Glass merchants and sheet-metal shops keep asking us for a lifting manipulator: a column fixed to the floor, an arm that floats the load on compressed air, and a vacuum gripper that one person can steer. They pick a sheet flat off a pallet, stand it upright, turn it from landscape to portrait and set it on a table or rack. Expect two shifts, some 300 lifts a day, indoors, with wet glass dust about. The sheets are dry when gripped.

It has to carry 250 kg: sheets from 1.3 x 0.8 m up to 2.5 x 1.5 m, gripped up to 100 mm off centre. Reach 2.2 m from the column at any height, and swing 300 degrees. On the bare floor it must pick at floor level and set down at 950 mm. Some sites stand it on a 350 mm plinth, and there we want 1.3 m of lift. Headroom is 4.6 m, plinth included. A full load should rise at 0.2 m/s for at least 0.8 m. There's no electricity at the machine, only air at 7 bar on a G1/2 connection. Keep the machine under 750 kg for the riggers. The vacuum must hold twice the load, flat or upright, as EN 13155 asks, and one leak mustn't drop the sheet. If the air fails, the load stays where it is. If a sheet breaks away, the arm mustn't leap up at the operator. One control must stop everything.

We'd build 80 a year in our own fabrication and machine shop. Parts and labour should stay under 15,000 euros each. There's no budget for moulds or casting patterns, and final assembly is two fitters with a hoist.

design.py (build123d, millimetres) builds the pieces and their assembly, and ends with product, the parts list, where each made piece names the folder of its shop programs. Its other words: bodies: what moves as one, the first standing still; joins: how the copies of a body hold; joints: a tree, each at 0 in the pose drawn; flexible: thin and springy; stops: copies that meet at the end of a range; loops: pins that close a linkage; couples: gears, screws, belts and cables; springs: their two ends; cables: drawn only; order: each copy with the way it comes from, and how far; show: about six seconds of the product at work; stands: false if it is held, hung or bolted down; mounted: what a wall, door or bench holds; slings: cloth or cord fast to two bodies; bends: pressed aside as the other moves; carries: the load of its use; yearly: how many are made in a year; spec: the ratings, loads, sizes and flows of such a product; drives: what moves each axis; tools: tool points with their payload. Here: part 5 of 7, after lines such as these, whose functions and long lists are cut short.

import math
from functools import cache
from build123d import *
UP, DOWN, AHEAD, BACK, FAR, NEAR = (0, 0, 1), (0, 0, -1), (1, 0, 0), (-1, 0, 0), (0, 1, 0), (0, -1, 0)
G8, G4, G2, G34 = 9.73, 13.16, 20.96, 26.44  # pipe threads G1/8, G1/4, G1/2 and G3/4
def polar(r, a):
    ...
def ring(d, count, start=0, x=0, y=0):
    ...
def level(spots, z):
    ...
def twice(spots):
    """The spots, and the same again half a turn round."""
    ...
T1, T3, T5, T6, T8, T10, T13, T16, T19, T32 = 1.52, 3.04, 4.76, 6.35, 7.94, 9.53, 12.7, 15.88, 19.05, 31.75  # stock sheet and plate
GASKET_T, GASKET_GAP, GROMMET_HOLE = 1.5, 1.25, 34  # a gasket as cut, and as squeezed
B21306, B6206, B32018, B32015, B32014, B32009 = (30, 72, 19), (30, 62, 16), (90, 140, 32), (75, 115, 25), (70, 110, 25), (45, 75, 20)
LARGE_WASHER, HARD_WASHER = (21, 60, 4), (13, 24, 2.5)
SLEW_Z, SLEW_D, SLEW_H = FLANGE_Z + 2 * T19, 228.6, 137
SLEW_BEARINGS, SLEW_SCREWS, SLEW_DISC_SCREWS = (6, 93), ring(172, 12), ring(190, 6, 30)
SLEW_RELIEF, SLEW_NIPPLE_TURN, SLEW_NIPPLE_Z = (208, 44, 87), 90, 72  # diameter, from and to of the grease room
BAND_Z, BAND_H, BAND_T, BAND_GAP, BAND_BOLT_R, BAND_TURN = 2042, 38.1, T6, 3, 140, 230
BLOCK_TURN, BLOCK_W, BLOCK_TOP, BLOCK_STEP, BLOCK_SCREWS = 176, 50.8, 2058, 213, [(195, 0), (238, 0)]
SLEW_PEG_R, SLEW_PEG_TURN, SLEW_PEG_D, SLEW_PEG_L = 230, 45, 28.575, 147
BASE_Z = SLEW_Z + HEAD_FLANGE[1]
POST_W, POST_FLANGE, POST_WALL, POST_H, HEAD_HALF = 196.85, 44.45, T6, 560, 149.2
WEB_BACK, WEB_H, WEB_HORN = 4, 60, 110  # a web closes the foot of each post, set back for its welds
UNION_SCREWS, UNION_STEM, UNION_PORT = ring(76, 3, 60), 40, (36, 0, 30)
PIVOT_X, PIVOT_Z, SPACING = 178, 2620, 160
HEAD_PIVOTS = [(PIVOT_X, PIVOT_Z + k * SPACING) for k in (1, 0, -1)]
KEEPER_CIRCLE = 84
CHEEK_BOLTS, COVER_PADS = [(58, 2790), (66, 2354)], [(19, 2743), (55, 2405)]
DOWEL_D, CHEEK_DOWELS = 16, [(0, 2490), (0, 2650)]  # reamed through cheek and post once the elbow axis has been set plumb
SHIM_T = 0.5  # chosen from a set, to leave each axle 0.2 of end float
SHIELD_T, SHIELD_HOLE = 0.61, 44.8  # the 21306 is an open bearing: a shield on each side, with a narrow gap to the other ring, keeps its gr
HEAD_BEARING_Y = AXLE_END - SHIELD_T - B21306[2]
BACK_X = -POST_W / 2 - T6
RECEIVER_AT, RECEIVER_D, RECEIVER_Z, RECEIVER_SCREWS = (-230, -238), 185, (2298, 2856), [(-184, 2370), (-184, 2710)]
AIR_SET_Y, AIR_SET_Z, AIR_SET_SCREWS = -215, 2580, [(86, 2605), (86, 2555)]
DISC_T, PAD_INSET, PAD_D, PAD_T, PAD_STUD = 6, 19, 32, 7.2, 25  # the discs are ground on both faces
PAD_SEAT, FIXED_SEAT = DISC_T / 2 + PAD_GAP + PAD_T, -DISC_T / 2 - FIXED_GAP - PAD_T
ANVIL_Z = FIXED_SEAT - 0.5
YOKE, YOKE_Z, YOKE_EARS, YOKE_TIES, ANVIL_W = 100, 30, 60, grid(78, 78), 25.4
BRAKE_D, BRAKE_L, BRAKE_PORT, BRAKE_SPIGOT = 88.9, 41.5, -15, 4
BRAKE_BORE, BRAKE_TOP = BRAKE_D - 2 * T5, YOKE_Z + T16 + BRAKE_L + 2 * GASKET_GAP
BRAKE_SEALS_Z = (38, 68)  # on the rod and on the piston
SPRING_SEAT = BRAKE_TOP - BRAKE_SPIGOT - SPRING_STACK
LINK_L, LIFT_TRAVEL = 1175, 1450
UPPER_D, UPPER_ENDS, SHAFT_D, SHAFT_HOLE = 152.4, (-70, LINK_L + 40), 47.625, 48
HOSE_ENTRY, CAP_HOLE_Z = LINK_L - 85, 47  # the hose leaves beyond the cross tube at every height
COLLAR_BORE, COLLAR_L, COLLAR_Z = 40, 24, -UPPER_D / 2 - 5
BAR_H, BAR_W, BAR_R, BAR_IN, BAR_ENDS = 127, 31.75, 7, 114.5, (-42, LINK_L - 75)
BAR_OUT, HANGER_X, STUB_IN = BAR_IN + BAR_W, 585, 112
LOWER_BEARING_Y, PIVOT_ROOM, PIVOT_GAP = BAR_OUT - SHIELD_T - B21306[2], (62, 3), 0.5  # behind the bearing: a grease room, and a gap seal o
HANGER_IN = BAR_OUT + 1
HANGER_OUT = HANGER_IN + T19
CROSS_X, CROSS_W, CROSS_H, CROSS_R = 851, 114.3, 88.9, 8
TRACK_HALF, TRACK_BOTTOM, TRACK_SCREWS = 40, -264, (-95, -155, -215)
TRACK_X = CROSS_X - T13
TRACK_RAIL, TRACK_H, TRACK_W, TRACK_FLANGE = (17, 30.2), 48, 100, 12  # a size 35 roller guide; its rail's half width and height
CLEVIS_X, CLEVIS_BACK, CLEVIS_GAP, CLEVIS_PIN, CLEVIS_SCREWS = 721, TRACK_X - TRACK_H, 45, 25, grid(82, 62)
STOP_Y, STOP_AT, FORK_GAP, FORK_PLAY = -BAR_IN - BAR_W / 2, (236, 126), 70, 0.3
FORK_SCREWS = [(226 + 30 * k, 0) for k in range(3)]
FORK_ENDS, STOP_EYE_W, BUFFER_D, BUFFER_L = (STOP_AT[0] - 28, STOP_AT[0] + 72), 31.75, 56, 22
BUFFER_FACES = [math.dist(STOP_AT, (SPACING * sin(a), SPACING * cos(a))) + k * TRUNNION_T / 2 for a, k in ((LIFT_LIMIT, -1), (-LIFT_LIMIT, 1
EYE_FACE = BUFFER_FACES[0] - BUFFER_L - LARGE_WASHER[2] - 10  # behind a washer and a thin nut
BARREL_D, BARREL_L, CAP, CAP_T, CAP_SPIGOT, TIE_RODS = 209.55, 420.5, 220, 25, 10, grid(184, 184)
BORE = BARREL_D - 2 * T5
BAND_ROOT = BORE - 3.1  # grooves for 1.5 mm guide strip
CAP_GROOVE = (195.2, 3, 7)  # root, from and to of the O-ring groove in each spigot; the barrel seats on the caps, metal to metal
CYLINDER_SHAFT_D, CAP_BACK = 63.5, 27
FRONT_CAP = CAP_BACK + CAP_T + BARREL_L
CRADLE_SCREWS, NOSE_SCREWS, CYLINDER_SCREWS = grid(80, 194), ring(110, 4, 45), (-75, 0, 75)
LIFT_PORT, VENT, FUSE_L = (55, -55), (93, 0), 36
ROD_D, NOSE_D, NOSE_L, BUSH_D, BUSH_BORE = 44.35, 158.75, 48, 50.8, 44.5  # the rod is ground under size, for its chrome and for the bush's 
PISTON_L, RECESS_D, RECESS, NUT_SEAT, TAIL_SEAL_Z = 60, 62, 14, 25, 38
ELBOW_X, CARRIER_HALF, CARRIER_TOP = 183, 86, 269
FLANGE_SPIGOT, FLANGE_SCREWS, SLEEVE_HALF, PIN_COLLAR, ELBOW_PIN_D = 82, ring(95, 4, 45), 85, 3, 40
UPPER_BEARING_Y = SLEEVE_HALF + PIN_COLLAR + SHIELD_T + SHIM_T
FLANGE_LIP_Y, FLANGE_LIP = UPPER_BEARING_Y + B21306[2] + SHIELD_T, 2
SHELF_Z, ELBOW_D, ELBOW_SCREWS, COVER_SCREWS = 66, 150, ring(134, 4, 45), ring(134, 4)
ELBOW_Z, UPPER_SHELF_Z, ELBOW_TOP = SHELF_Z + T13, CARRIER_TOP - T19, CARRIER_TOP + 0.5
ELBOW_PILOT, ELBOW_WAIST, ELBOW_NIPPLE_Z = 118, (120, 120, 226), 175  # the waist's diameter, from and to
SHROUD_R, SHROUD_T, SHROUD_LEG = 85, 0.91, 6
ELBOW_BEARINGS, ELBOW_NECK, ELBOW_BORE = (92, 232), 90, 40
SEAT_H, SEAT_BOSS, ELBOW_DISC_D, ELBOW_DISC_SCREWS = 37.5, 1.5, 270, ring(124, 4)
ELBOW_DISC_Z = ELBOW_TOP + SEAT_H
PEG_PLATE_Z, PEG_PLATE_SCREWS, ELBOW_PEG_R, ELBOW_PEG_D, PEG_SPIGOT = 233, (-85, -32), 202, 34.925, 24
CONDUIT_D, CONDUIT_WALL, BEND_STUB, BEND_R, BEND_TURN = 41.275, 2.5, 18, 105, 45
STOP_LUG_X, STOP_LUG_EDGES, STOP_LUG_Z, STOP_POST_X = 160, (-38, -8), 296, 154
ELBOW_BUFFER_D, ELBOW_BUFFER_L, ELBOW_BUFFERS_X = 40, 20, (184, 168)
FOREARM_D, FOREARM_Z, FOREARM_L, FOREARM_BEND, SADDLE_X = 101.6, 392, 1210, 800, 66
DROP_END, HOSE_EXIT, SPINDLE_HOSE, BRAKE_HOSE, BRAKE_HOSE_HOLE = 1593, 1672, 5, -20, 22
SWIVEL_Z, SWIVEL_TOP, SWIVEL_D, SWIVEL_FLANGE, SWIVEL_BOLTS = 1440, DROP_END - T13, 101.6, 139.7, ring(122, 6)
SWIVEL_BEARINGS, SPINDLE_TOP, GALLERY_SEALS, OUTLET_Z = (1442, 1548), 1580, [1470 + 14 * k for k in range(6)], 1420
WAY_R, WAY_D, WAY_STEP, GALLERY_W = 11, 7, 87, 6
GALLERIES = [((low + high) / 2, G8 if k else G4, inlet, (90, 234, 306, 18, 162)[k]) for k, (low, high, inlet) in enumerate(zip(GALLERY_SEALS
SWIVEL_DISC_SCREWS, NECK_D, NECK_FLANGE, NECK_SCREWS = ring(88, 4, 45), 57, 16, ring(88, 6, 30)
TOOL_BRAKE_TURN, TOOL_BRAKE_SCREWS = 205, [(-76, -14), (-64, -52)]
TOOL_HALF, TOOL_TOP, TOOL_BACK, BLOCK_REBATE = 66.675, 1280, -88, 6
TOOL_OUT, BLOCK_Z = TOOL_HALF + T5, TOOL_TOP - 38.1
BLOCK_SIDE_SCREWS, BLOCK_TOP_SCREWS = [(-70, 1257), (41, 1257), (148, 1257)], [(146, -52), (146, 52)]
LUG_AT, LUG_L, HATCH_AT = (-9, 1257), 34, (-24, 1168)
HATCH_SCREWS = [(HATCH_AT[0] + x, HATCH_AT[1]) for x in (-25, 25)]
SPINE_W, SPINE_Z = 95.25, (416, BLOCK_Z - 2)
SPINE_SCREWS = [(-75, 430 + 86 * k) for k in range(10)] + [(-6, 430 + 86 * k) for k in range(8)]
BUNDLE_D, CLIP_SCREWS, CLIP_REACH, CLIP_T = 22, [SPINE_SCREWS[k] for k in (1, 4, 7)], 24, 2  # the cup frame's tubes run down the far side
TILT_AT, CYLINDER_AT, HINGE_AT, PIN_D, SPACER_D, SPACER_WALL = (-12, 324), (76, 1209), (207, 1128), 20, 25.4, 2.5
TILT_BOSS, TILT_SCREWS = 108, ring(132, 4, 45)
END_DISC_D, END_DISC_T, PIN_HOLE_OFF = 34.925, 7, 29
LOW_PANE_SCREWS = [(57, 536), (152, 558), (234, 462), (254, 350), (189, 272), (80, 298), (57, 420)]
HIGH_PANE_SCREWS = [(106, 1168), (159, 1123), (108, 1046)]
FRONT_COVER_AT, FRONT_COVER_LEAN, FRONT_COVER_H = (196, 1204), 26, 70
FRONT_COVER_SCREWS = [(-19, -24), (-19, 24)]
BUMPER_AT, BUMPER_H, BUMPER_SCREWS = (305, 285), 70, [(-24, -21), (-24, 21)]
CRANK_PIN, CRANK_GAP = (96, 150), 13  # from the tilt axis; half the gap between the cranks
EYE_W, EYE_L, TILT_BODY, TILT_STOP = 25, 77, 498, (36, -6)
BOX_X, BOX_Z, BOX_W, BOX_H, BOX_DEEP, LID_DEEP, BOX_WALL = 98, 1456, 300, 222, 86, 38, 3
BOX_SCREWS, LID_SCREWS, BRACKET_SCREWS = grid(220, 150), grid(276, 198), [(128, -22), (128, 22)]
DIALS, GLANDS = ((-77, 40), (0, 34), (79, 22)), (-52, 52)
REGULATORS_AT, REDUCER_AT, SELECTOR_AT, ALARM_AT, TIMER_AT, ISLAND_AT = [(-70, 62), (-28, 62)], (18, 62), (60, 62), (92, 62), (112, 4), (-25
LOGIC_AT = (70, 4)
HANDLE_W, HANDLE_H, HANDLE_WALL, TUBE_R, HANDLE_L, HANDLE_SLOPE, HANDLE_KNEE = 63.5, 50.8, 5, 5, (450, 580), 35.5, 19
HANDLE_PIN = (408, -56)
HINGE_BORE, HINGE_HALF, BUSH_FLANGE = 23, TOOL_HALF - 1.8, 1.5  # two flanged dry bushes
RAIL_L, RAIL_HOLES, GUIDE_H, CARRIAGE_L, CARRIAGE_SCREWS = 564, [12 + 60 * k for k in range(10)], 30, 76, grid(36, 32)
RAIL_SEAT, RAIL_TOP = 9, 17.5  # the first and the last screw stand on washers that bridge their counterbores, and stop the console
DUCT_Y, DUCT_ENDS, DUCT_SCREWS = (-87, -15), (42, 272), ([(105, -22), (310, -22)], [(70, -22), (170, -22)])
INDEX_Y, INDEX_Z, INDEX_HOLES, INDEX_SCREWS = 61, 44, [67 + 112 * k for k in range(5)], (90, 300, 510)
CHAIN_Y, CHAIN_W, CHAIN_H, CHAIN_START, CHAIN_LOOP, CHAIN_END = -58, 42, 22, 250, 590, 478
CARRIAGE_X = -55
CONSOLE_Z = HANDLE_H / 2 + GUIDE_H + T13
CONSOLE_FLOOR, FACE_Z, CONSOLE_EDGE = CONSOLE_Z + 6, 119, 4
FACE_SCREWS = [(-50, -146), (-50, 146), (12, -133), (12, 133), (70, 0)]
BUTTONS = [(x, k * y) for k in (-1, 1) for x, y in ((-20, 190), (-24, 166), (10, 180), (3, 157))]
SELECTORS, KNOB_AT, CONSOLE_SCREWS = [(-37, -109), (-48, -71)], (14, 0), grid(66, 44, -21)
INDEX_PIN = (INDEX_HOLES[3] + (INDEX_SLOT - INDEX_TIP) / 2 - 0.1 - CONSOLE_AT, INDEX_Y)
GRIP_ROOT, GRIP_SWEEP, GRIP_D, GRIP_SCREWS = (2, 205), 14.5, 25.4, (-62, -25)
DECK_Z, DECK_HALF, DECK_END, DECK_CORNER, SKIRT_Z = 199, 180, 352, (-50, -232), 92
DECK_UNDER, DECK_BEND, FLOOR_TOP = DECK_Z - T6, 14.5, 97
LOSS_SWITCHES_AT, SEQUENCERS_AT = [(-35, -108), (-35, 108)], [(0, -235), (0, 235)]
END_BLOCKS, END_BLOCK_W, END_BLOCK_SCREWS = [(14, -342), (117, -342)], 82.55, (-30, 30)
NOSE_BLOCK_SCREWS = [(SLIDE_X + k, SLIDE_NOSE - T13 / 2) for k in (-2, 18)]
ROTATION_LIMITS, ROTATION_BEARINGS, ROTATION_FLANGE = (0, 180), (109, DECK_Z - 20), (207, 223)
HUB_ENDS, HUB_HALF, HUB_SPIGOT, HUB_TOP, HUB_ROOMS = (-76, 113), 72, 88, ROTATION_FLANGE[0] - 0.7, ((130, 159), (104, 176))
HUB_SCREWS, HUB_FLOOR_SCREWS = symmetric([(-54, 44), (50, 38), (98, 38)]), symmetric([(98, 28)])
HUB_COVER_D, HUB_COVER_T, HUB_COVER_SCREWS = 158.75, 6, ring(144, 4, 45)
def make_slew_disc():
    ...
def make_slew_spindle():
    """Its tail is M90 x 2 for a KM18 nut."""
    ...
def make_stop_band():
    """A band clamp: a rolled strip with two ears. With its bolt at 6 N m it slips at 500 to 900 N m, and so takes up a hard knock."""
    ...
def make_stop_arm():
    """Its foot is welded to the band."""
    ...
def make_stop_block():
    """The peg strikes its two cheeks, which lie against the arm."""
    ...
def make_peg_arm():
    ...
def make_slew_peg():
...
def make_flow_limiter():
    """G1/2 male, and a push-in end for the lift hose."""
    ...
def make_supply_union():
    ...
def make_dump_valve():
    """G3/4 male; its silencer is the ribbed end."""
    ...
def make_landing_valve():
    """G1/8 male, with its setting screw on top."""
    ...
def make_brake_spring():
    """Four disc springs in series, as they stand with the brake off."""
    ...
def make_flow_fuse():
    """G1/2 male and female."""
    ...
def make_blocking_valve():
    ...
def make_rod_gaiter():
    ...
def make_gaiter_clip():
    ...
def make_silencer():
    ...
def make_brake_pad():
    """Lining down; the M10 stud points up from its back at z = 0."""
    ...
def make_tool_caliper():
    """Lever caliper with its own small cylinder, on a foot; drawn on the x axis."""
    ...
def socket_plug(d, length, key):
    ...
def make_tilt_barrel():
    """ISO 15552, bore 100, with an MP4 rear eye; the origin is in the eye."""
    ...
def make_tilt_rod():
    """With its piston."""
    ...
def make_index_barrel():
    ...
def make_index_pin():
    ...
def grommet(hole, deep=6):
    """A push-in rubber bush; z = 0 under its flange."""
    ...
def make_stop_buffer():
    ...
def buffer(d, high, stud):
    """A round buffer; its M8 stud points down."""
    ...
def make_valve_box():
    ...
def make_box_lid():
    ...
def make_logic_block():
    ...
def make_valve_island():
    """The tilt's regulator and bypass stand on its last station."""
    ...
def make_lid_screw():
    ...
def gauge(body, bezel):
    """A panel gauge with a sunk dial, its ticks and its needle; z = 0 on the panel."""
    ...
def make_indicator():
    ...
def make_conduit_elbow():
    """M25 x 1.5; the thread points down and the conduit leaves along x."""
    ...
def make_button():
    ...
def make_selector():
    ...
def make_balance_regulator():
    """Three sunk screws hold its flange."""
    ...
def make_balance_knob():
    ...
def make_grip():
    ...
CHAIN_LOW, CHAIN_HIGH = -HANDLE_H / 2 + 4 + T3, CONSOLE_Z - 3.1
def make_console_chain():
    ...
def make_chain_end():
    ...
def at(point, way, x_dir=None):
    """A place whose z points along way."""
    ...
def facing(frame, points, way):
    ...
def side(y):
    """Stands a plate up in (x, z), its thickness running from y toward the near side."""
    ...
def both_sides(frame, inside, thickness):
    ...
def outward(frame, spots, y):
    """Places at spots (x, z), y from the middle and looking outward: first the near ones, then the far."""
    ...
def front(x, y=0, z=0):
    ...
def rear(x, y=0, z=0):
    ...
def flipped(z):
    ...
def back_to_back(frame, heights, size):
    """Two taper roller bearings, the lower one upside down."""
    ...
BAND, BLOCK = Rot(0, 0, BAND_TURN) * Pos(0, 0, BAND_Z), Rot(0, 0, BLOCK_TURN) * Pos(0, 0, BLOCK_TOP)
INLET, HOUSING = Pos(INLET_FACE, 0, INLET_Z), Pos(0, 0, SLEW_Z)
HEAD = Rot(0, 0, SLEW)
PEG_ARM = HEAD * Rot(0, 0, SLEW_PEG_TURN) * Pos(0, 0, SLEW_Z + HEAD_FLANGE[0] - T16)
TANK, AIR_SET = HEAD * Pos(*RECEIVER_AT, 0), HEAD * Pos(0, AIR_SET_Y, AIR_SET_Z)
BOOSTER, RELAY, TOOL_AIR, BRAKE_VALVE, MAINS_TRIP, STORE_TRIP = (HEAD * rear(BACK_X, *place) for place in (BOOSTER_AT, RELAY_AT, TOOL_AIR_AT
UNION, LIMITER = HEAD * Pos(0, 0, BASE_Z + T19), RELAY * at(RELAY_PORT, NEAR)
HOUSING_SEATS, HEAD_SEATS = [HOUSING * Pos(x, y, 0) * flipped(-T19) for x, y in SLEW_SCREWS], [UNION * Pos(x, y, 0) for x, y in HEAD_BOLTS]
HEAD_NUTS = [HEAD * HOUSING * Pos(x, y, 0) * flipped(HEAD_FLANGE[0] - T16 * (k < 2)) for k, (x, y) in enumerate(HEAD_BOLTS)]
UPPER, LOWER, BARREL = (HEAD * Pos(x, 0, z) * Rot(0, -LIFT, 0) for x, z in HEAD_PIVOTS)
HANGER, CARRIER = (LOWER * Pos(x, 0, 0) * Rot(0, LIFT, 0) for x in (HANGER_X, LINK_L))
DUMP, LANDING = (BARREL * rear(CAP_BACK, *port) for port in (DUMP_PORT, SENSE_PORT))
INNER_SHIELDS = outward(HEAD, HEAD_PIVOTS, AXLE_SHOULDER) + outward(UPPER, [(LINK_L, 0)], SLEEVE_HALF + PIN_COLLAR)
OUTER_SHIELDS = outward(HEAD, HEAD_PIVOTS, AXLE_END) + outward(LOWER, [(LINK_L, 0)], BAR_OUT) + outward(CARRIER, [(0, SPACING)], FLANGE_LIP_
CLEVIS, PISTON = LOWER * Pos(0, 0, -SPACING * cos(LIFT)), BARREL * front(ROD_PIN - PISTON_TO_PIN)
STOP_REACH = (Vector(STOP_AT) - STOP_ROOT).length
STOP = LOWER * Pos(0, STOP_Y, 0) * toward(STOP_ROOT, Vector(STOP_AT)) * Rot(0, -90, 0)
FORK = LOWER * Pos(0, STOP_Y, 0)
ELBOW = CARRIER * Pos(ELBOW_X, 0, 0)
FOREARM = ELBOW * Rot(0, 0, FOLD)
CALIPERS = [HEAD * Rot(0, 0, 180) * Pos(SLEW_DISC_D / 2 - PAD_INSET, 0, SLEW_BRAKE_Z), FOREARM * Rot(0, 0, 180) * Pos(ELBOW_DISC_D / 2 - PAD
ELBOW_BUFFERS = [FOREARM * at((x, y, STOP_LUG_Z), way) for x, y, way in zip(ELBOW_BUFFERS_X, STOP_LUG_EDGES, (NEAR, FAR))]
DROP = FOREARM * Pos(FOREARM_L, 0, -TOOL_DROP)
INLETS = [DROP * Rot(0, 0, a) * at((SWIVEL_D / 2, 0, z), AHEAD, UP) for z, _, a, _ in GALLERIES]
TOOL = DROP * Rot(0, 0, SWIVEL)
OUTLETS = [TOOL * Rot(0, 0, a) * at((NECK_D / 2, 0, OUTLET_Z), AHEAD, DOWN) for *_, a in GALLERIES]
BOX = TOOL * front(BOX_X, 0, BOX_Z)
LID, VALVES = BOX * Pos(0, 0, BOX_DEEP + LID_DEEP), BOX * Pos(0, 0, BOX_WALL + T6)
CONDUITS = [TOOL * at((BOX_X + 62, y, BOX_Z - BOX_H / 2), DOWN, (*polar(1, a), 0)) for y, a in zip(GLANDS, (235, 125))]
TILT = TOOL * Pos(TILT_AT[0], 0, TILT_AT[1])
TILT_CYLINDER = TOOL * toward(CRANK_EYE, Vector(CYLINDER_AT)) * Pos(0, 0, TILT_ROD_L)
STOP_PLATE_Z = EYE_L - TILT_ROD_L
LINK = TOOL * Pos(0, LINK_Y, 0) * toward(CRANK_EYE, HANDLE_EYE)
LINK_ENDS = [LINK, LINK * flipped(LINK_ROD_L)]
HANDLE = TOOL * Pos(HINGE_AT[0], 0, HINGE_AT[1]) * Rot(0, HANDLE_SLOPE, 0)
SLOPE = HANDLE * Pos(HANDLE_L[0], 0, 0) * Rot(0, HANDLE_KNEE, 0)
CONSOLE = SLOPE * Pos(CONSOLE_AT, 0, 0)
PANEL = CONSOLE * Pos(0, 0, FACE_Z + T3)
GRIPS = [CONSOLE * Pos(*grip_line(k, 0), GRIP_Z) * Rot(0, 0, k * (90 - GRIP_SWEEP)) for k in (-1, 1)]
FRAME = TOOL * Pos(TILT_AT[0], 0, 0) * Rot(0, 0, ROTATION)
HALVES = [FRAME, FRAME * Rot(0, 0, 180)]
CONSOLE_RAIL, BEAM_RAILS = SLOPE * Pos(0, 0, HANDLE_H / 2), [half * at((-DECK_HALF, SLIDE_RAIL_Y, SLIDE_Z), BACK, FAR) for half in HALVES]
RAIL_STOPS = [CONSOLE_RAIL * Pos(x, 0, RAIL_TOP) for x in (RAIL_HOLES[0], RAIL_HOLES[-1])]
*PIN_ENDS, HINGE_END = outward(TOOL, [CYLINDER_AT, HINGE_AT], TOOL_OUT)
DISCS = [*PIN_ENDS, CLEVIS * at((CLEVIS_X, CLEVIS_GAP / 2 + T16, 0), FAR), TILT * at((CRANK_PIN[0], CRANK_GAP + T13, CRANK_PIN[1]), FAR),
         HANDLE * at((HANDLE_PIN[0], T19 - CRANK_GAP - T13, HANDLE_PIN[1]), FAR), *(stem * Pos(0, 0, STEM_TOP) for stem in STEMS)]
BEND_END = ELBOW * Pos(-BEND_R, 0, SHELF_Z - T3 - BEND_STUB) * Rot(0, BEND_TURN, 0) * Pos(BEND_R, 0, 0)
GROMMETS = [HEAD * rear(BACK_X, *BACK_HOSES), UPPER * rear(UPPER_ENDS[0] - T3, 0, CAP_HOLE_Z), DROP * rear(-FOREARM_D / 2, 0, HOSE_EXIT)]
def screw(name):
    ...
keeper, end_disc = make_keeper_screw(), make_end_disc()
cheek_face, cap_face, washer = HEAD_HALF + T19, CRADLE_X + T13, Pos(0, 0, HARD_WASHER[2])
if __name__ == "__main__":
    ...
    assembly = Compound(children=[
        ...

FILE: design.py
        *[place * washer * screw("Slew housing screw") for place in HOUSING_SEATS],  # Slew housing screw
        *[place * cup(B32018) for place in back_to_back(HOUSING, SLEW_BEARINGS, B32018)],  # Slew bearing cup
        *[place * cone(B32018) for place in back_to_back(HOUSING, SLEW_BEARINGS, B32018)],  # Slew bearing cone
        HOUSING * flipped(SLEW_BEARINGS[0]) * locknut(90, 120, 16),  # Slew locknut-1
        HOUSING * Pos(0, 0, SLEW_H - 12) * sleeve(109.6, 140, 12),  # Slew seal-1
        HOUSING * Pos(0, 0, SLEW_H) * make_slew_disc(),  # Slew disc-1
        *[HOUSING * Pos(x, y, SLEW_H + DISC_T) * screw("Slew disc screw") for x, y in SLEW_DISC_SCREWS],  # Slew disc screw
        HOUSING * Rot(0, 0, SLEW_NIPPLE_TURN) * front(SLEW_D / 2, 0, SLEW_NIPPLE_Z) * make_grease_nipple(),  # Slew nipple-1
        BAND * make_stop_band(),  # Stop band-1
        BAND * at((BAND_BOLT_R, BAND_GAP + BAND_T, BAND_H / 2), FAR) * screw("Band bolt"),  # Band bolt-1
        BAND * at((BAND_BOLT_R, -BAND_GAP - BAND_T, BAND_H / 2), NEAR) * screw("Band nut"),  # Band nut-1
        BLOCK * make_stop_arm(),  # Stop arm-1
        BLOCK * make_stop_block(),  # Stop block-1
        *[BLOCK * Pos(x, y, T19) * screw("Block screw") for x, y in BLOCK_SCREWS],  # Block screw

        HEAD * HOUSING * make_slew_spindle(),  # Slew spindle-1
        HEAD * Pos(0, 0, BASE_Z) * make_head_base(),  # Head base-1
        *[HEAD * Rot(0, 0, a) * Pos(0, -HEAD_HALF, BASE_Z + T19) * make_head_post() for a in (0, 180)],  # Head post
        *[HEAD * Rot(0, 0, a) * Pos(0, 0, BASE_Z + T19) * side(POST_FLANGE - HEAD_HALF - WEB_BACK) * make_post_web() for a in (0, 180)],  # Post web
        HEAD * front(BACK_X) * make_head_back(),  # Head back-1
        HEAD * front(BRAKE_LUG_X) * make_brake_lug(),  # Brake lug-1
        *[place * washer * screw("Peg arm bolt") for place in HEAD_SEATS[:2]],  # Peg arm bolt
        *[place * washer * screw("Head bolt") for place in HEAD_SEATS[2:]],  # Head bolt
        *[place * washer * fastener("ISO7040 M12") for place in HEAD_NUTS],  # Head nut
        UNION * make_supply_union(),  # Supply union-1
        PEG_ARM * make_peg_arm(),  # Peg arm-1
        PEG_ARM * Pos(SLEW_PEG_R, 0, 0) * make_slew_peg(),  # Slew peg-1
        PEG_ARM * Pos(SLEW_PEG_R, 0, T16) * screw("Slew peg screw"),  # Slew peg screw-1
        *[place * make_head_cheek() for place in both_sides(HEAD, HEAD_HALF, T19)],  # Head cheek
        *[HEAD * Pos(x, k * cheek_face, z) * Rot(0, 0, 90 - 90 * k) * make_cover_pad() for k in (-1, 1) for x, z in COVER_PADS],  # Cover pad
        *[place * screw("Cheek washer") for place in outward(HEAD, CHEEK_BOLTS, cheek_face)],  # Cheek washer
        *[place * screw("Cheek bolt") for place in outward(HEAD, CHEEK_BOLTS, cheek_face + 3)],  # Cheek bolt
        *[place * flipped(0) * fastener("ISO7040 M16") for place in outward(HEAD, CHEEK_BOLTS, HEAD_HALF - POST_WALL)],  # Cheek nut
        *[place * flipped(0) * screw("Cheek dowel") for place in outward(HEAD, CHEEK_DOWELS, cheek_face)],  # Cheek dowel
        *[place * make_inner_shield() for place in INNER_SHIELDS],  # Inner shield
        *[place * Pos(0, 0, SHIELD_T) * sleeve(30.1, 42, SHIM_T) for place in INNER_SHIELDS],  # Shim
        *[place * flipped(0) * make_outer_shield() for place in OUTER_SHIELDS],  # Outer shield
        *[place * outer_ring(B21306) for place in outward(HEAD, HEAD_PIVOTS, HEAD_BEARING_Y)],  # Head bearing outer
        *[place * inner_ring(B21306) for place in outward(HEAD, HEAD_PIVOTS, HEAD_BEARING_Y)],  # Head bearing inner
        *[place * keeper for place in outward(HEAD, [s for pivot in HEAD_PIVOTS for s in ring(KEEPER_CIRCLE, 4, 45, *pivot)], cheek_face)],  # Head keeper
        TANK * make_receiver(),  # Receiver-1
        TANK * make_check_valve(),  # Check valve-1
        TANK * Pos(0, 0, RECEIVER_Z[1] + 10) * Rot(0, 0, 50) * elbow_fitting(G2, 12, 26),  # Receiver elbow-1
        *[HEAD * front(BACK_X + T6, y, z) * screw("Receiver screw") for y, z in RECEIVER_SCREWS],  # Receiver screw
        AIR_SET * make_air_set(),  # Air set-1
        *[HEAD * at((x, -cheek_face - 3, z), NEAR) * screw("Air set screw") for x, z in AIR_SET_SCREWS],  # Air set screw
        BOOSTER * valve(98, 215, 105, 240, 6, 40),  # Booster-1
        RELAY * make_relay_valve(),  # Relay valve-1
        LIMITER * make_flow_limiter(),  # Flow limiter-1
        TOOL_AIR * valve(50, 50, 60, 70, 6, 36),  # Tool regulator-1
        BRAKE_VALVE * valve(30, 58, 40, 76, 6),  # Brake valve-1
        *[place * valve(22, 30, 30, 42, 4, 14) for place in (MAINS_TRIP, STORE_TRIP, *(FRAME * Pos(x, y, FLOOR_TOP) for x, y in SEQUENCERS_AT))],  # Pressure valve
        *[place * grommet(GROMMET_HOLE) for place in GROMMETS],  # Grommet
        *[place * Pos(0, 0, 4) * screw("Booster screw") for place in (*(HEAD * rear(BACK_X, y, z) for y, z in BACK_FEET), *(UNION * Pos(x, y, 0) for x, y in UNION_SCREWS))],  # Booster screw

        *[place * Pos(0, 0, YOKE_Z) * make_yoke_plate() for place in CALIPERS],  # Yoke plate
        *[rib * make_yoke_rib() for place in CALIPERS for rib in both_sides(place, ANVIL_W / 2, T16)],  # Yoke rib
        *[place * make_yoke_anvil() for place in CALIPERS],  # Yoke anvil
        *[place * Pos(0, 0, YOKE_Z + T16 + GASKET_GAP) * make_brake_barrel() for place in CALIPERS],  # Brake barrel
        *[place * Pos(0, 0, z - GASKET_T / 2) * make_brake_gasket() for place in CALIPERS for z in (YOKE_Z + T16 + GASKET_GAP / 2, BRAKE_TOP - GASKET_GAP / 2)],  # Brake gasket
        *[place * flipped(BRAKE_TOP) * make_brake_cap() for place in CALIPERS],  # Brake cap
        *[place * make_brake_piston() for place in CALIPERS],  # Brake piston
        *[place * Pos(0, 0, SPRING_SEAT) * make_brake_spring() for place in CALIPERS],  # Brake spring
        *[place * Pos(0, 0, BRAKE_SEALS_Z[0]) * screw("Brake rod seal") for place in CALIPERS],  # Brake rod seal
        *[place * Pos(0, 0, BRAKE_SEALS_Z[1]) * screw("Brake seal") for place in CALIPERS],  # Brake seal
        *[place * Pos(0, 0, PAD_SEAT) * make_brake_pad() for place in CALIPERS],  # Moving pad
        *[place * flipped(FIXED_SEAT) * make_brake_pad() for place in CALIPERS],  # Fixed pad
        *[place * flipped(ANVIL_Z - T19) * screw("Pad nut") for place in CALIPERS],  # Pad nut
        *[place * Pos(x, y, BRAKE_TOP + 16) * screw("Brake tie") for place in CALIPERS for x, y in YOKE_TIES],  # Brake tie
        *[place * front(12 - YOKE / 2, k * YOKE_EARS, YOKE_Z + T16 / 2) * screw("Yoke screw") for place in CALIPERS for k in (1, -1)],  # Yoke screw
        *[place * at((BRAKE_PORT, -YOKE / 2, z), NEAR, BACK) * elbow_fitting(G8, 6, 28) for place in CALIPERS for z in (YOKE_Z + T16 / 2, BRAKE_TOP + 8)],  # Brake elbow

        UPPER * make_upper_tube(),  # Upper tube-1
        *[UPPER * front(x) * make_tube_cap() for x in (UPPER_ENDS[0] - T3, UPPER_ENDS[1])],  # Tube cap
        UPPER * Pos(HOSE_ENTRY, 0, COLLAR_Z) * make_hose_collar(),  # Hose collar-1
        UPPER * Pos(HOSE_ENTRY, 0, 0) * flipped(COLLAR_Z) * grommet(COLLAR_BORE, 9),  # Link grommet-1
        UPPER * side(0) * make_upper_shaft(),  # Upper shaft-1
        UPPER * Pos(LINK_L, 0, 0) * side(0) * make_upper_sleeve(),  # Upper sleeve-1
        *[place * make_upper_pin() for place in outward(UPPER, [(LINK_L, 0)], SLEEVE_HALF)],  # Upper pin
        *[LOWER * Pos(0, k * STOP_Y, 0) * make_side_bar() for k in (1, -1)],  # Side bar
        *[place * make_link_stub() for place in outward(LOWER, [(0, 0)], 0)],  # Link stub
        *[place * make_hanger_stub() for link in (LOWER, BARREL) for place in outward(link, [(HANGER_X, 0)], 0)],  # Hanger stub
        *[place * make_end_block() for place in outward(LOWER, [(LINK_L, 0)], BAR_IN)],  # End block
        *[place * make_link_doubler() for place in both_sides(LOWER, BAR_IN - T10, T10)],  # Link doubler
        LOWER * Pos(CROSS_X + CROSS_W / 2, 0, (CROSS_H - BAR_H) / 2) * side(0) * make_cross_tube(),  # Cross tube-1
        *[place * make_track_cheek() for place in both_sides(LOWER, TRACK_HALF - T16, T16)],  # Track cheek
        LOWER * front(TRACK_X) * make_track_plate(),  # Track plate-1
        LOWER * at((TRACK_X, 0, 0), BACK, DOWN) * make_track_rail(),  # Track rail-1
        *[LOWER * front(CROSS_X, 0, z) * screw("Track screw") for z in TRACK_SCREWS],  # Track screw
        *[place * outer_ring(B21306) for place in outward(LOWER, [(LINK_L, 0)], LOWER_BEARING_Y)],  # Lower bearing outer
        *[place * inner_ring(B21306) for place in outward(LOWER, [(LINK_L, 0)], LOWER_BEARING_Y)],  # Lower bearing inner
        *[place * keeper for place in outward(LOWER, ring(KEEPER_CIRCLE, 4, 45, LINK_L), BAR_OUT)],  # Link keeper
        *[place * make_hanger() for place in (HANGER * side(-HANGER_IN), HANGER * Rot(0, 0, 180) * side(-HANGER_IN))],  # Hanger
        *[place * outer_ring(B6206) for place in outward(HANGER, [(0, 0), (0, -SPACING)], HANGER_OUT - B6206[2])],  # Hanger bearing outer
        *[place * inner_ring(B6206) for place in outward(HANGER, [(0, 0), (0, -SPACING)], HANGER_OUT - B6206[2])],  # Hanger bearing inner
        *[place * make_circlip() for place in outward(HANGER, [(0, 0), (0, -SPACING)], HANGER_OUT + 0.05)],  # Circlip

        FORK * Pos(0, 0, BAR_H / 2) * make_fork_base(),  # Fork base-1
        *[place * make_fork_ear() for place in both_sides(FORK, FORK_GAP / 2, T8)],  # Fork ear
        FORK * Pos(0, 0, BAR_H / 2 - T5) * make_nut_bar(),  # Nut bar-1
        *[FORK * Pos(x, y, BAR_H / 2 + T16) * screw("Fork screw") for x, y in FORK_SCREWS],  # Fork screw
        STOP * Pos(STOP_REACH, 0, 0) * side(0) * make_stop_trunnion(),  # Stop trunnion-1
        *[place * make_shoulder_screw() for place in outward(FORK, [STOP_AT], FORK_GAP / 2 + T8 + FORK_PLAY)],  # Shoulder screw
        STOP * side(STOP_EYE_W / 2) * make_stop_eye(),  # Stop eye-1
        STOP * rear(EYE_FACE - 30) * screw("Stop rod"),  # Stop rod-1
        STOP * front(EYE_FACE) * screw("Eye nut"),  # Eye nut-1
        *[STOP * front(x) * make_stop_buffer() for x in (BUFFER_FACES[0] - BUFFER_L, BUFFER_FACES[1])],  # Stop buffer
        *[STOP * front(x) * sleeve(*LARGE_WASHER) for x in (BUFFER_FACES[0] - BUFFER_L - LARGE_WASHER[2], BUFFER_FACES[1] + BUFFER_L)],  # Stop washer
        STOP * front(BUFFER_FACES[1] + BUFFER_L + LARGE_WASHER[2]) * screw("Stop nut"),  # Stop nut-1

        BARREL * side(0) * make_cylinder_shaft(),  # Cylinder shaft-1
        *[BARREL * rear(-13, y) * screw("Cylinder screw") for y in CYLINDER_SCREWS],  # Cylinder screw
        BARREL * front(CAP_BACK + CAP_T) * make_rear_cap(),  # Rear cap-1
        BARREL * front(CAP_BACK + CAP_T) * make_barrel(),  # Barrel-1
        *[BARREL * place * Pos(0, 0, sum(CAP_GROOVE[1:]) / 2) * screw("Cap seal") for place in (front(CAP_BACK + CAP_T), rear(FRONT_CAP))],  # Cap seal
        BARREL * rear(FRONT_CAP) * make_front_cap(),  # Front cap-1
        BARREL * rear(cap_face) * make_cradle_plate(),  # Cradle plate-1
        *[place * make_cradle_lug() for place in both_sides(BARREL * Pos(HANGER_X, 0, 0), BAR_OUT - T16, T16)],  # Cradle lug
        *[BARREL * front(cap_face, y, z) * screw("Cradle screw") for y, z in CRADLE_SCREWS],  # Cradle screw
        *[BARREL * front(cap_face + 22, y, z) * screw("Tie rod") for y, z in TIE_RODS],  # Tie rod
        *[BARREL * front(cap_face, y, z) * screw("Tie nut") for y, z in TIE_RODS],  # Tie nut
        BARREL * front(cap_face) * make_cylinder_nose(),  # Cylinder nose-1
        *[BARREL * rear(FRONT_CAP - CAP_SPIGOT, y, z) * screw("Nose screw") for y, z in NOSE_SCREWS],  # Nose screw
        BARREL * front(cap_face) * sleeve(BUSH_BORE, BUSH_D, 47.6),  # Rod bush-1
        BARREL * front(cap_face) * make_rod_gaiter(),  # Rod gaiter-1
        BARREL * front(cap_face) * make_gaiter_clip(),  # Gaiter clip-1
        BARREL * front(cap_face, -VENT[0], VENT[1]) * make_silencer(),  # Silencer-1
        BARREL * rear(CAP_BACK, *LIFT_PORT) * make_flow_fuse(),  # Flow fuse-1
        BARREL * rear(CAP_BACK - FUSE_L, *LIFT_PORT) * make_blocking_valve(),  # Blocking valve-1
        DUMP * make_dump_valve(),  # Dump valve-1
        LANDING * make_landing_valve(),  # Landing valve-1
        PISTON * make_piston(),  # Piston-1
        PISTON * make_piston_rod(),  # Piston rod-1
        PISTON * flipped(NUT_SEAT) * screw("Piston nut"),  # Piston nut-1
        PISTON * Pos(0, 0, TAIL_SEAL_Z) * screw("Tail seal"),  # Tail seal-1
        *[PISTON * place * make_stop_tube() for place in (flipped(RECESS), Pos(0, 0, PISTON_L - RECESS))],  # Stop tube
        PISTON * Pos(0, 0, (PISTON_L - 6.3) / 2) * sleeve(BORE - 8.4, BORE + 1.3, 6.3),  # Piston seal-1
        *[PISTON * Pos(0, 0, z) * sleeve(BAND_ROOT, BORE - 0.1, 11.8) for z in (6.1, 42.1)],  # Guide band
        CLEVIS * at((TRACK_X, 0, 0), BACK, DOWN) * make_track_carriage(),  # Track carriage-1
        CLEVIS * front(CLEVIS_BACK - T19) * make_clevis_base(),  # Clevis base-1
        *[place * make_clevis_ear() for place in both_sides(CLEVIS * Pos(CLEVIS_X, 0, 0), CLEVIS_GAP / 2, T16)],  # Clevis ear
        CLEVIS * Pos(CLEVIS_X, 0, 0) * side(0) * make_clevis_pin(),  # Clevis pin-1
        *[CLEVIS * front(CLEVIS_BACK + TRACK_FLANGE, y, z) * screw("Clevis screw") for y, z in CLEVIS_SCREWS],  # Clevis screw

        *[place * make_carrier_cheek() for place in both_sides(CARRIER, CARRIER_HALF, T16)],  # Carrier cheek
        *[place * flipped(0) * make_carrier_boss() for place in outward(CARRIER, [(0, 0)], CARRIER_HALF)],  # Carrier boss
        ELBOW * Pos(0, 0, SHELF_Z) * make_lower_shelf(),  # Lower shelf-1
        ELBOW * Pos(0, 0, UPPER_SHELF_Z) * make_upper_shelf(),  # Upper shelf-1
        FOREARM * front(STOP_POST_X) * make_stop_post(),  # Stop post-1
        *[place * make_lower_pin() for place in outward(CARRIER, [(0, 0)], 0)],  # Lower pin
        *[place * make_bearing_flange() for place in outward(CARRIER, [(0, SPACING)], CARRIER_HALF + T16)],  # Bearing flange
        *[place * outer_ring(B21306) for place in outward(CARRIER, [(0, SPACING)], UPPER_BEARING_Y)],  # Upper bearing outer
        *[place * inner_ring(B21306) for place in outward(CARRIER, [(0, SPACING)], UPPER_BEARING_Y)],  # Upper bearing inner
        *[place * screw("Flange screw") for place in outward(CARRIER * Pos(0, 0, SPACING), FLANGE_SCREWS, FLANGE_LIP_Y + FLANGE_LIP)],  # Flange screw
        ELBOW * make_elbow_housing(),  # Elbow housing-1
        ELBOW * front(ELBOW_WAIST[0] / 2, 0, ELBOW_NIPPLE_Z) * make_grease_nipple(),  # Elbow nipple-1
        ELBOW * flipped(ELBOW_BEARINGS[0] + B32014[2]) * cup(B32014),  # Elbow bearing cup-1
        ELBOW * flipped(ELBOW_BEARINGS[0] + B32014[2]) * cone(B32014),  # Elbow bearing cone-1
        ELBOW * Pos(0, 0, ELBOW_BEARINGS[1]) * cup(B32015),  # Neck bearing cup-1
        ELBOW * Pos(0, 0, ELBOW_BEARINGS[1]) * cone(B32015),  # Neck bearing cone-1
        ELBOW * flipped(ELBOW_BEARINGS[0]) * locknut(70, 92, 12),  # Elbow locknut-1
        ELBOW * flipped(ELBOW_TOP) * sleeve(ELBOW_NECK - 0.4, B32015[1], 10),  # Elbow seal-1
        *[ELBOW * Pos(x, y, 0) * flipped(SHELF_Z) * screw("Elbow bottom screw") for x, y in ELBOW_SCREWS],  # Elbow bottom screw
        ELBOW * make_elbow_shroud(),  # Elbow shroud-1
        ELBOW * front(SHROUD_R + SHROUD_T, 0, SHELF_Z + T13 / 2) * screw("Shroud screw"),  # Shroud screw-1
        ELBOW * Pos(0, 0, ELBOW_TOP) * make_disc_seat(),  # Disc seat-1
        *[ELBOW * Pos(x, y, ELBOW_DISC_Z - 12) * screw("Elbow top screw") for x, y in ELBOW_SCREWS],  # Elbow top screw
        ELBOW * Pos(0, 0, ELBOW_DISC_Z) * make_elbow_disc(),  # Elbow disc-1
        *[ELBOW * Pos(x, y, ELBOW_DISC_Z + DISC_T) * screw("Elbow disc screw") for x, y in ELBOW_DISC_SCREWS],  # Elbow disc screw
        ELBOW * flipped(PEG_PLATE_Z + T16) * make_peg_plate(),  # Peg plate-1
        *[place * screw("Peg plate screw") for place in outward(ELBOW, [(x, PEG_PLATE_Z + T16 / 2) for x in PEG_PLATE_SCREWS], CARRIER_HALF + T16 + 16)],  # Peg plate screw
        ELBOW * Pos(ELBOW_PEG_R, 0, PEG_PLATE_Z + T16) * make_elbow_peg(),  # Elbow peg-1
        ELBOW * Pos(ELBOW_PEG_R, 0, 0) * flipped(PEG_PLATE_Z) * screw("Elbow peg screw"),  # Elbow peg screw-1
        ELBOW * Pos(0, 0, SHELF_Z - T3) * make_elbow_cover(),  # Elbow cover-1
        *[ELBOW * Pos(x, y, 0) * flipped(SHELF_Z - T3) * screw("Cover screw") for x, y in COVER_SCREWS],  # Cover screw
        ELBOW * Pos(0, 0, SHELF_Z - T3) * make_hose_bend(),  # Hose bend-1
        BEND_END * flipped(0) * grommet(CONDUIT_D - 2 * CONDUIT_WALL),  # Conduit bush-1

        FOREARM * make_elbow_spindle(),  # Elbow spindle-1
        FOREARM * front(STOP_LUG_X) * make_stop_lug(),  # Stop lug-1
        *[place * buffer(ELBOW_BUFFER_D, ELBOW_BUFFER_L, 13) for place in ELBOW_BUFFERS],  # Elbow buffer
        FOREARM * Pos(0, 0, FOREARM_Z) * make_forearm(),  # Forearm-1
        FOREARM * at((BRAKE_HOSE, FOREARM_D / 2, FOREARM_Z), FAR) * grommet(BRAKE_HOSE_HOLE),  # Brake grommet-1
        FOREARM * front(-SADDLE_X) * make_tail_plate(),  # Tail plate-1
        FOREARM * front(SADDLE_X - T13) * make_forearm_saddle(),  # Forearm saddle-1
        DROP * Pos(0, 0, SWIVEL_TOP) * make_drop_flange(),  # Drop flange-1
        DROP * make_swivel_housing(),  # Swivel housing-1
        *[DROP * Pos(x, y, 0) * flipped(SWIVEL_TOP - 22) * screw("Swivel bolt") for x, y in SWIVEL_BOLTS],  # Swivel bolt
        *[DROP * Pos(x, y, DROP_END) * fastener("ISO7040 M8") for x, y in SWIVEL_BOLTS],  # Swivel nut
        DROP * flipped(SWIVEL_Z) * make_swivel_disc(),  # Swivel disc-1
        *[DROP * Pos(x, y, 0) * flipped(SWIVEL_Z - T5) * screw("Swivel disc screw") for x, y in SWIVEL_DISC_SCREWS],  # Swivel disc screw
        *[place * cup(B32009) for place in back_to_back(DROP, SWIVEL_BEARINGS, B32009)],  # Swivel bearing cup
        *[place * cone(B32009) for place in back_to_back(DROP, SWIVEL_BEARINGS, B32009)],  # Swivel bearing cone
        *[place * elbow_fitting(G4, 12, 16) for place in (INLETS[0], OUTLETS[0])],  # Swivel elbow
        *[place * elbow_fitting(G8, 6, 28) for place in INLETS[1:] + OUTLETS[1:]],  # Pilot elbow

        TOOL * make_swivel_spindle(),  # Swivel spindle-1
        TOOL * Pos(0, 0, SWIVEL_BEARINGS[1] + B32009[2]) * locknut(45, 65, 10),  # Swivel locknut-1
        *[TOOL * Pos(0, 0, z) * screw("Gallery seal") for z in GALLERY_SEALS],  # Gallery seal
        *[TOOL * Pos(*polar(WAY_R, a), SPINDLE_TOP) * socket_plug(G8, 8, 5) for *_, a in GALLERIES],  # Bore plug
        *[TOOL * Pos(x, y, TOOL_TOP + NECK_FLANGE) * screw("Neck screw") for x, y in NECK_SCREWS],  # Neck screw
        TOOL * make_top_block(),  # Top block-1
        TOOL * Rot(0, 0, TOOL_BRAKE_TURN) * make_tool_caliper(),  # Tool caliper-1
        *[TOOL * Pos(x, y, TOOL_TOP + 8) * screw("Caliper screw") for x, y in TOOL_BRAKE_SCREWS],  # Caliper screw
        TOOL * side(-TOOL_HALF) * make_side_plate(),  # Side plate-1
        TOOL * side(TOOL_HALF) * make_far_side_plate(),  # Far side plate-1
        *[place * screw("Block side screw") for place in outward(TOOL, BLOCK_SIDE_SCREWS, TOOL_OUT)],  # Block side screw
        *[TOOL * Pos(x, y, TOOL_TOP + T5) * screw("Block top screw") for x, y in BLOCK_TOP_SCREWS + BRACKET_SCREWS],  # Block top screw
        TOOL * Pos(TOOL_BACK + SPINE_W / 2, 0, 0) * make_spine(),  # Spine-1
        *[place * screw("Spine screw") for place in outward(TOOL, [s for s in SPINE_SCREWS if s not in CLIP_SCREWS], TOOL_OUT) + outward(TOOL, CLIP_SCREWS, TOOL_OUT)[:3]],  # Spine screw
        *[place * make_hose_clip() for place in outward(TOOL, CLIP_SCREWS, TOOL_OUT)[3:]],  # Hose clip
        *[place * screw("Clip screw") for place in outward(TOOL, CLIP_SCREWS, TOOL_OUT + CLIP_T)[3:]],  # Clip screw
        *[place * make_hatch() for place in both_sides(TOOL, TOOL_OUT, T1)],  # Hatch
        *[place * screw("Hatch screw") for place in outward(TOOL, HATCH_SCREWS, TOOL_OUT + T1)],  # Hatch screw
        *[place * make_side_lug() for place in outward(TOOL, [LUG_AT], TOOL_OUT)],  # Side lug
        *[place * screw("Lug screw") for place in outward(TOOL, [LUG_AT], TOOL_OUT + LUG_L - 6.4)],  # Lug screw
        *[place * make_low_pane() for place in both_sides(TOOL, TOOL_OUT, 3)],  # Low pane
        *[place * make_high_pane() for place in both_sides(TOOL, TOOL_OUT, 3)],  # High pane
        *[place * screw("Pane screw") for place in outward(TOOL, LOW_PANE_SCREWS + HIGH_PANE_SCREWS, TOOL_OUT + 3)],  # Pane screw
        TOOL * Pos(FRONT_COVER_AT[0], 0, FRONT_COVER_AT[1]) * Rot(0, -FRONT_COVER_LEAN, 0) * make_front_cover(),  # Front cover-1
        *[place * screw("Front cover screw") for place in outward(TOOL, leaning(FRONT_COVER_SCREWS, FRONT_COVER_AT, FRONT_COVER_LEAN), TOOL_OUT)],  # Front cover screw
        TOOL * Pos(BUMPER_AT[0], 0, BUMPER_AT[1]) * make_bumper_plate(),  # Bumper plate-1
        TOOL * front(BUMPER_AT[0], 0, BUMPER_AT[1]) * buffer(40, 36, 20),  # Bumper-1
        TOOL * rear(BUMPER_AT[0] - T6, 0, BUMPER_AT[1]) * screw("Bumper nut"),  # Bumper nut-1
        *[place * screw("Bumper screw") for place in outward(TOOL, leaning(BUMPER_SCREWS, BUMPER_AT, 0), TOOL_OUT)],  # Bumper screw
        *[place * make_tilt_housing() for place in outward(TOOL, [TILT_AT], 0)],  # Tilt housing
        *[place * screw("Tilt housing screw") for place in outward(TILT, TILT_SCREWS, TOOL_OUT)],  # Tilt housing screw
        *[place * outer_ring(B6206) for place in outward(TOOL, [TILT_AT], TILT_SHOULDER)],  # Tilt bearing outer
        *[place * inner_ring(B6206) for place in outward(TOOL, [TILT_AT], TILT_SHOULDER)],  # Tilt bearing inner
        *[TOOL * Pos(x, 0, z) * side(0) * make_cross_pin() for x, z in (CYLINDER_AT, HINGE_AT)],  # Cross pin
        *[place * make_pin_spacer() for place in outward(TOOL, [CYLINDER_AT], 0)],  # Pin spacer
        *[place * end_disc for place in DISCS],  # End disc
        *[place * Pos(0, 0, END_DISC_T) * screw("Disc screw") for place in DISCS],  # Disc screw
        HINGE_END * make_hinge_disc(),  # Hinge disc-1
        HINGE_END * Pos(0, 0, END_DISC_T) * sleeve(8.4, 24, 2),  # Hinge washer-1
        HINGE_END * Pos(0, 0, END_DISC_T + 2) * screw("Hinge bolt"),  # Hinge bolt-1
        TILT_CYLINDER * make_tilt_barrel(),  # Tilt barrel-1
        TILT_CYLINDER * make_tilt_rod(),  # Tilt rod-1
        *[place * make_rod_end() for place in (TILT_CYLINDER * Pos(0, 0, -TILT_ROD_L), *LINK_ENDS)],  # Rod end
        TILT_CYLINDER * Pos(0, 0, STOP_PLATE_Z) * Rot(0, 0, math.degrees(math.atan2(*TILT_STOP[::-1]))) * make_tilt_stop_plate(),  # Tilt stop plate-1
        TILT_CYLINDER * Pos(*TILT_STOP, -TILT_BODY) * screw("Level rod"),  # Level rod-1
        TILT_CYLINDER * Pos(*TILT_STOP, STOP_PLATE_Z + T16) * screw("Level nut"),  # Level nut-1
        LINK * Pos(0, 0, LINK_ROD_L / 2) * make_link_rod(),  # Link rod-1
        *[place * Pos(0, 0, EYE_L) * screw("Link nut") for place in LINK_ENDS],  # Link nut

        TOOL * make_box_bracket(),  # Box bracket-1
        BOX * make_valve_box(),  # Valve box-1

        BOX * Pos(0, 0, BOX_WALL) * make_valve_plate(),  # Valve plate-1
        *[BOX * Pos(x, y, 0) * flipped(-T5) * screw("Box screw") for x, y in BOX_SCREWS],  # Box screw
        *[VALVES * Pos(x, y, 0) * valve(30, 30, 44, 42, 4, 22) for x, y in REGULATORS_AT],  # Pilot regulator
        VALVES * Pos(*REDUCER_AT, 0) * valve(34, 30, 44, 42, 4, 26),  # Control regulator-1
        VALVES * Pos(*SELECTOR_AT, 0) * valve(28, 30, 30, 42, 4),  # Selector valve-1
        VALVES * Pos(*ALARM_AT, 0) * valve(26, 30, 36, 42, 4, 16),  # Vacuum alarm-1
        VALVES * Pos(*TIMER_AT, 0) * valve(26, 30, 52, 42, 4),  # Release timer-1
        VALVES * Pos(*LOGIC_AT, 0) * make_logic_block(),  # Logic block-1
        VALVES * Pos(*ISLAND_AT, 0) * make_valve_island(),  # Valve island-1
        *[place * Pos(0, 0, 4) * screw("Valve screw") for place in (*(VALVES * Pos(x, y, 0) for x, y in VALVE_FEET), *(HEAD * rear(BACK_X, y, z) for y, z in TRIP_FEET))],  # Valve screw
        BOX * Pos(0, 0, BOX_DEEP) * make_box_lid(),  # Box lid-1
        *[BOX * Pos(x, y, BOX_DEEP + 14) * make_lid_screw() for x, y in LID_SCREWS],  # Lid screw
        LID * Pos(DIALS[0][0], 0, 0) * gauge(DIALS[0][1], 50),  # Pressure gauge-1
        LID * Pos(DIALS[1][0], 0, 0) * gauge(DIALS[1][1], 42),  # Vacuum gauge-1
        LID * Pos(DIALS[2][0], 0, 0) * make_indicator(),  # Balance indicator-1
        LID * Pos(DIALS[0][0], 0, 0) * flipped(-BOX_WALL) * sleeve(40, 48, 5),  # Pressure gauge nut-1
        LID * Pos(DIALS[1][0], 0, 0) * flipped(-BOX_WALL) * sleeve(34, 42, 5),  # Vacuum gauge nut-1
        *[place * sleeve(22, 28, 5) for place in (LID * Pos(DIALS[2][0], 0, 0) * flipped(-BOX_WALL), *facing(CONSOLE, level(SELECTORS, FACE_Z), DOWN))],  # Panel nut
        *[place * make_conduit_elbow() for place in CONDUITS],  # Conduit elbow
        *[place * flipped(-BOX_WALL) * sleeve(25, 32, 6) for place in CONDUITS],  # Conduit nut

        HANDLE * make_upper_handle(),  # Upper handle-1
        SLOPE * make_lower_handle(),  # Lower handle-1
        HANDLE * side(0) * make_hinge_sleeve(),  # Hinge sleeve-1
        *[place * make_hinge_collar() for place in outward(HANDLE, [(0, 0)], HINGE_HALF - T5 - 0.5)],  # Hinge collar
        *[place * make_hinge_bush() for place in outward(HANDLE, [(0, 0)], HINGE_HALF)],  # Hinge bush
        HANDLE * side(T19 - CRANK_GAP - T13) * make_handle_lug(),  # Handle lug-1
        HANDLE * Pos(HANDLE_PIN[0], 0, HANDLE_PIN[1]) * side(-CRANK_GAP - T13) * make_handle_pin(),  # Handle pin-1
        SLOPE * make_chain_tray(),  # Chain tray-1
        HANDLE * make_upper_duct(),  # Upper duct-1
        SLOPE * make_lower_duct(),  # Lower duct-1
        *[frame * Pos(x, y, HANDLE_H / 2 + T1) * screw("Duct screw") for frame, spots in zip((HANDLE, SLOPE), DUCT_SCREWS) for x, y in spots],  # Duct screw
        SLOPE * make_index_strip(),  # Index strip-1
        *[SLOPE * at((x, HANDLE_W / 2 + T3, 0), FAR) * screw("Strip screw") for x in INDEX_SCREWS],  # Strip screw
        CONSOLE_RAIL * make_ball_rail(),  # Ball rail-1
        *[CONSOLE_RAIL * Pos(x, 0, RAIL_SEAT) * screw("Rail screw") for x in RAIL_HOLES[1:-1]],  # Rail screw
        *[place * Pos(0, 0, WASHERS[6][2]) * screw("Rail end screw") for place in RAIL_STOPS],  # Rail end screw
        SLOPE * Pos(0, CHAIN_Y, 0) * make_console_chain(),  # Console chain-1
        *[SLOPE * Pos(CHAIN_START + 12, CHAIN_Y + k, CHAIN_LOW + 3) * screw("Chain screw") for k in (-9, 9)],  # Chain screw
        *[SLOPE * Pos(CHAIN_START + 12, CHAIN_Y + k, 0) * flipped(CHAIN_LOW - T3) * screw("Chain nut") for k in (-9, 9)],  # Chain nut
        SLOPE * Pos(CHAIN_END + 12, CHAIN_Y, CONSOLE_Z) * make_chain_end(),  # Chain end-1
        *[CONSOLE * Pos(x, y, 0) * flipped(CONSOLE_Z - 3) * screw("Chain end screw") for x, y in CHAIN_SCREWS],  # Chain end screw

        CONSOLE * Pos(CARRIAGE_X, 0, HANDLE_H / 2) * make_console_carriage(),  # Console carriage-1
        CONSOLE * Pos(0, 0, CONSOLE_Z - T13) * make_console_plate(),  # Console plate-1
        *[CONSOLE * Pos(CARRIAGE_X + x, y, CONSOLE_Z - 5.7) * screw("Carriage screw") for x, y in CARRIAGE_SCREWS],  # Carriage screw
        CONSOLE * make_console_shell(),  # Console shell-1
        *[place * screw("Console washer") for place in (*(CONSOLE * Pos(x, y, CONSOLE_FLOOR) for x, y in CONSOLE_SCREWS), *RAIL_STOPS)],  # Console washer
        *[CONSOLE * Pos(x, y, CONSOLE_FLOOR + 1.6) * screw("Console screw") for x, y in CONSOLE_SCREWS],  # Console screw
        CONSOLE * Pos(*INDEX_PIN, CONSOLE_Z) * make_index_barrel(),  # Index barrel-1
        CONSOLE * Pos(*INDEX_PIN, CONSOLE_Z) * make_index_pin(),  # Index pin-1
        *[place * make_grip_bar() for place in GRIPS],  # Grip bar
        *[place * front(0) * make_grip() for place in GRIPS],  # Grip
        *[place * Pos(x, 0, 0) * flipped(CONSOLE_Z - GRIP_Z) * screw("Grip washer") for place in GRIPS for x in GRIP_SCREWS],  # Grip washer
        *[place * Pos(x, 0, 0) * flipped(CONSOLE_Z - GRIP_Z - 1.6) * screw("Grip screw") for place in GRIPS for x in GRIP_SCREWS],  # Grip screw
        CONSOLE * Pos(0, 0, FACE_Z) * make_faceplate(),  # Faceplate-1
        *[PANEL * Pos(x, y, 0) * screw("Face screw") for x, y in FACE_SCREWS],  # Face screw
        *[PANEL * Pos(x, y, 0) * make_button() for x, y in BUTTONS],  # Button
        *[PANEL * Pos(x, y, 0) * flipped(-T3) * sleeve(12, 15, 3) for x, y in BUTTONS],  # Button nut
        *[PANEL * Pos(x, y, 0) * Rot(0, 0, 45) * make_selector() for x, y in SELECTORS],  # Selector
        PANEL * Pos(*KNOB_AT, 0) * make_balance_regulator(),  # Balance regulator-1
        PANEL * Pos(*KNOB_AT, 0) * flipped(-T3) * sleeve(30, 37, 6),  # Regulator nut-1
        PANEL * Pos(*KNOB_AT, 0) * Rot(0, 0, 145) * make_balance_knob(),  # Balance knob-1

        TILT * side(0) * make_tilt_shaft(),  # Tilt shaft-1
        *[place * make_crank() for place in both_sides(TILT, CRANK_GAP, T13)],  # Crank
        TILT * Pos(CRANK_PIN[0], 0, CRANK_PIN[1]) * side(-CRANK_GAP - T13) * make_crank_pin(),  # Crank pin-1
        FRAME * make_rotation_spindle(),  # Rotation spindle-1
        *[place * cup(B32009) for place in back_to_back(FRAME, ROTATION_BEARINGS, B32009)],  # Rotation bearing cup
        *[place * cone(B32009) for place in back_to_back(FRAME, ROTATION_BEARINGS, B32009)],  # Rotation bearing cone
        *[half * make_key() for half in HALVES],  # Key
        FRAME * make_pinion(),  # Pinion-1
        FRAME * flipped(ROTATION_BEARINGS[0]) * locknut(45, 65, 10),  # Rotation locknut-1
        FRAME * make_deck(),  # Deck-1
        *[half * make_ledge() for half in HALVES],  # Ledge
        FRAME * make_rotation_hub(),  # Rotation hub-1
        *[FRAME * Pos(x, y, DECK_Z) * screw("Hub screw") for x, y in HUB_SCREWS],  # Hub screw
        FRAME * flipped(HUB_TOP) * sleeve(54.6, B32009[1], 7),  # Rotation seal-1
        FRAME * make_hub_cover(),  # Hub cover-1
        *[FRAME * Pos(x, y, 0) * flipped(FLOOR_TOP) * screw("Hub cover screw") for x, y in HUB_COVER_SCREWS],  # Hub cover screw
        FRAME * Pos(0, 0, FLOOR_TOP - T5) * make_floor(),  # Floor-1
        *[FRAME * Pos(x, y, FLOOR_TOP) * make_end_spacer() for x, y in twice(END_BLOCKS)],  # End spacer
        *[FRAME * Pos(x, y, DECK_Z) * screw("Deck screw") for x, y in END_SCREWS + twice(NOSE_BLOCK_SCREWS)],  # Deck screw
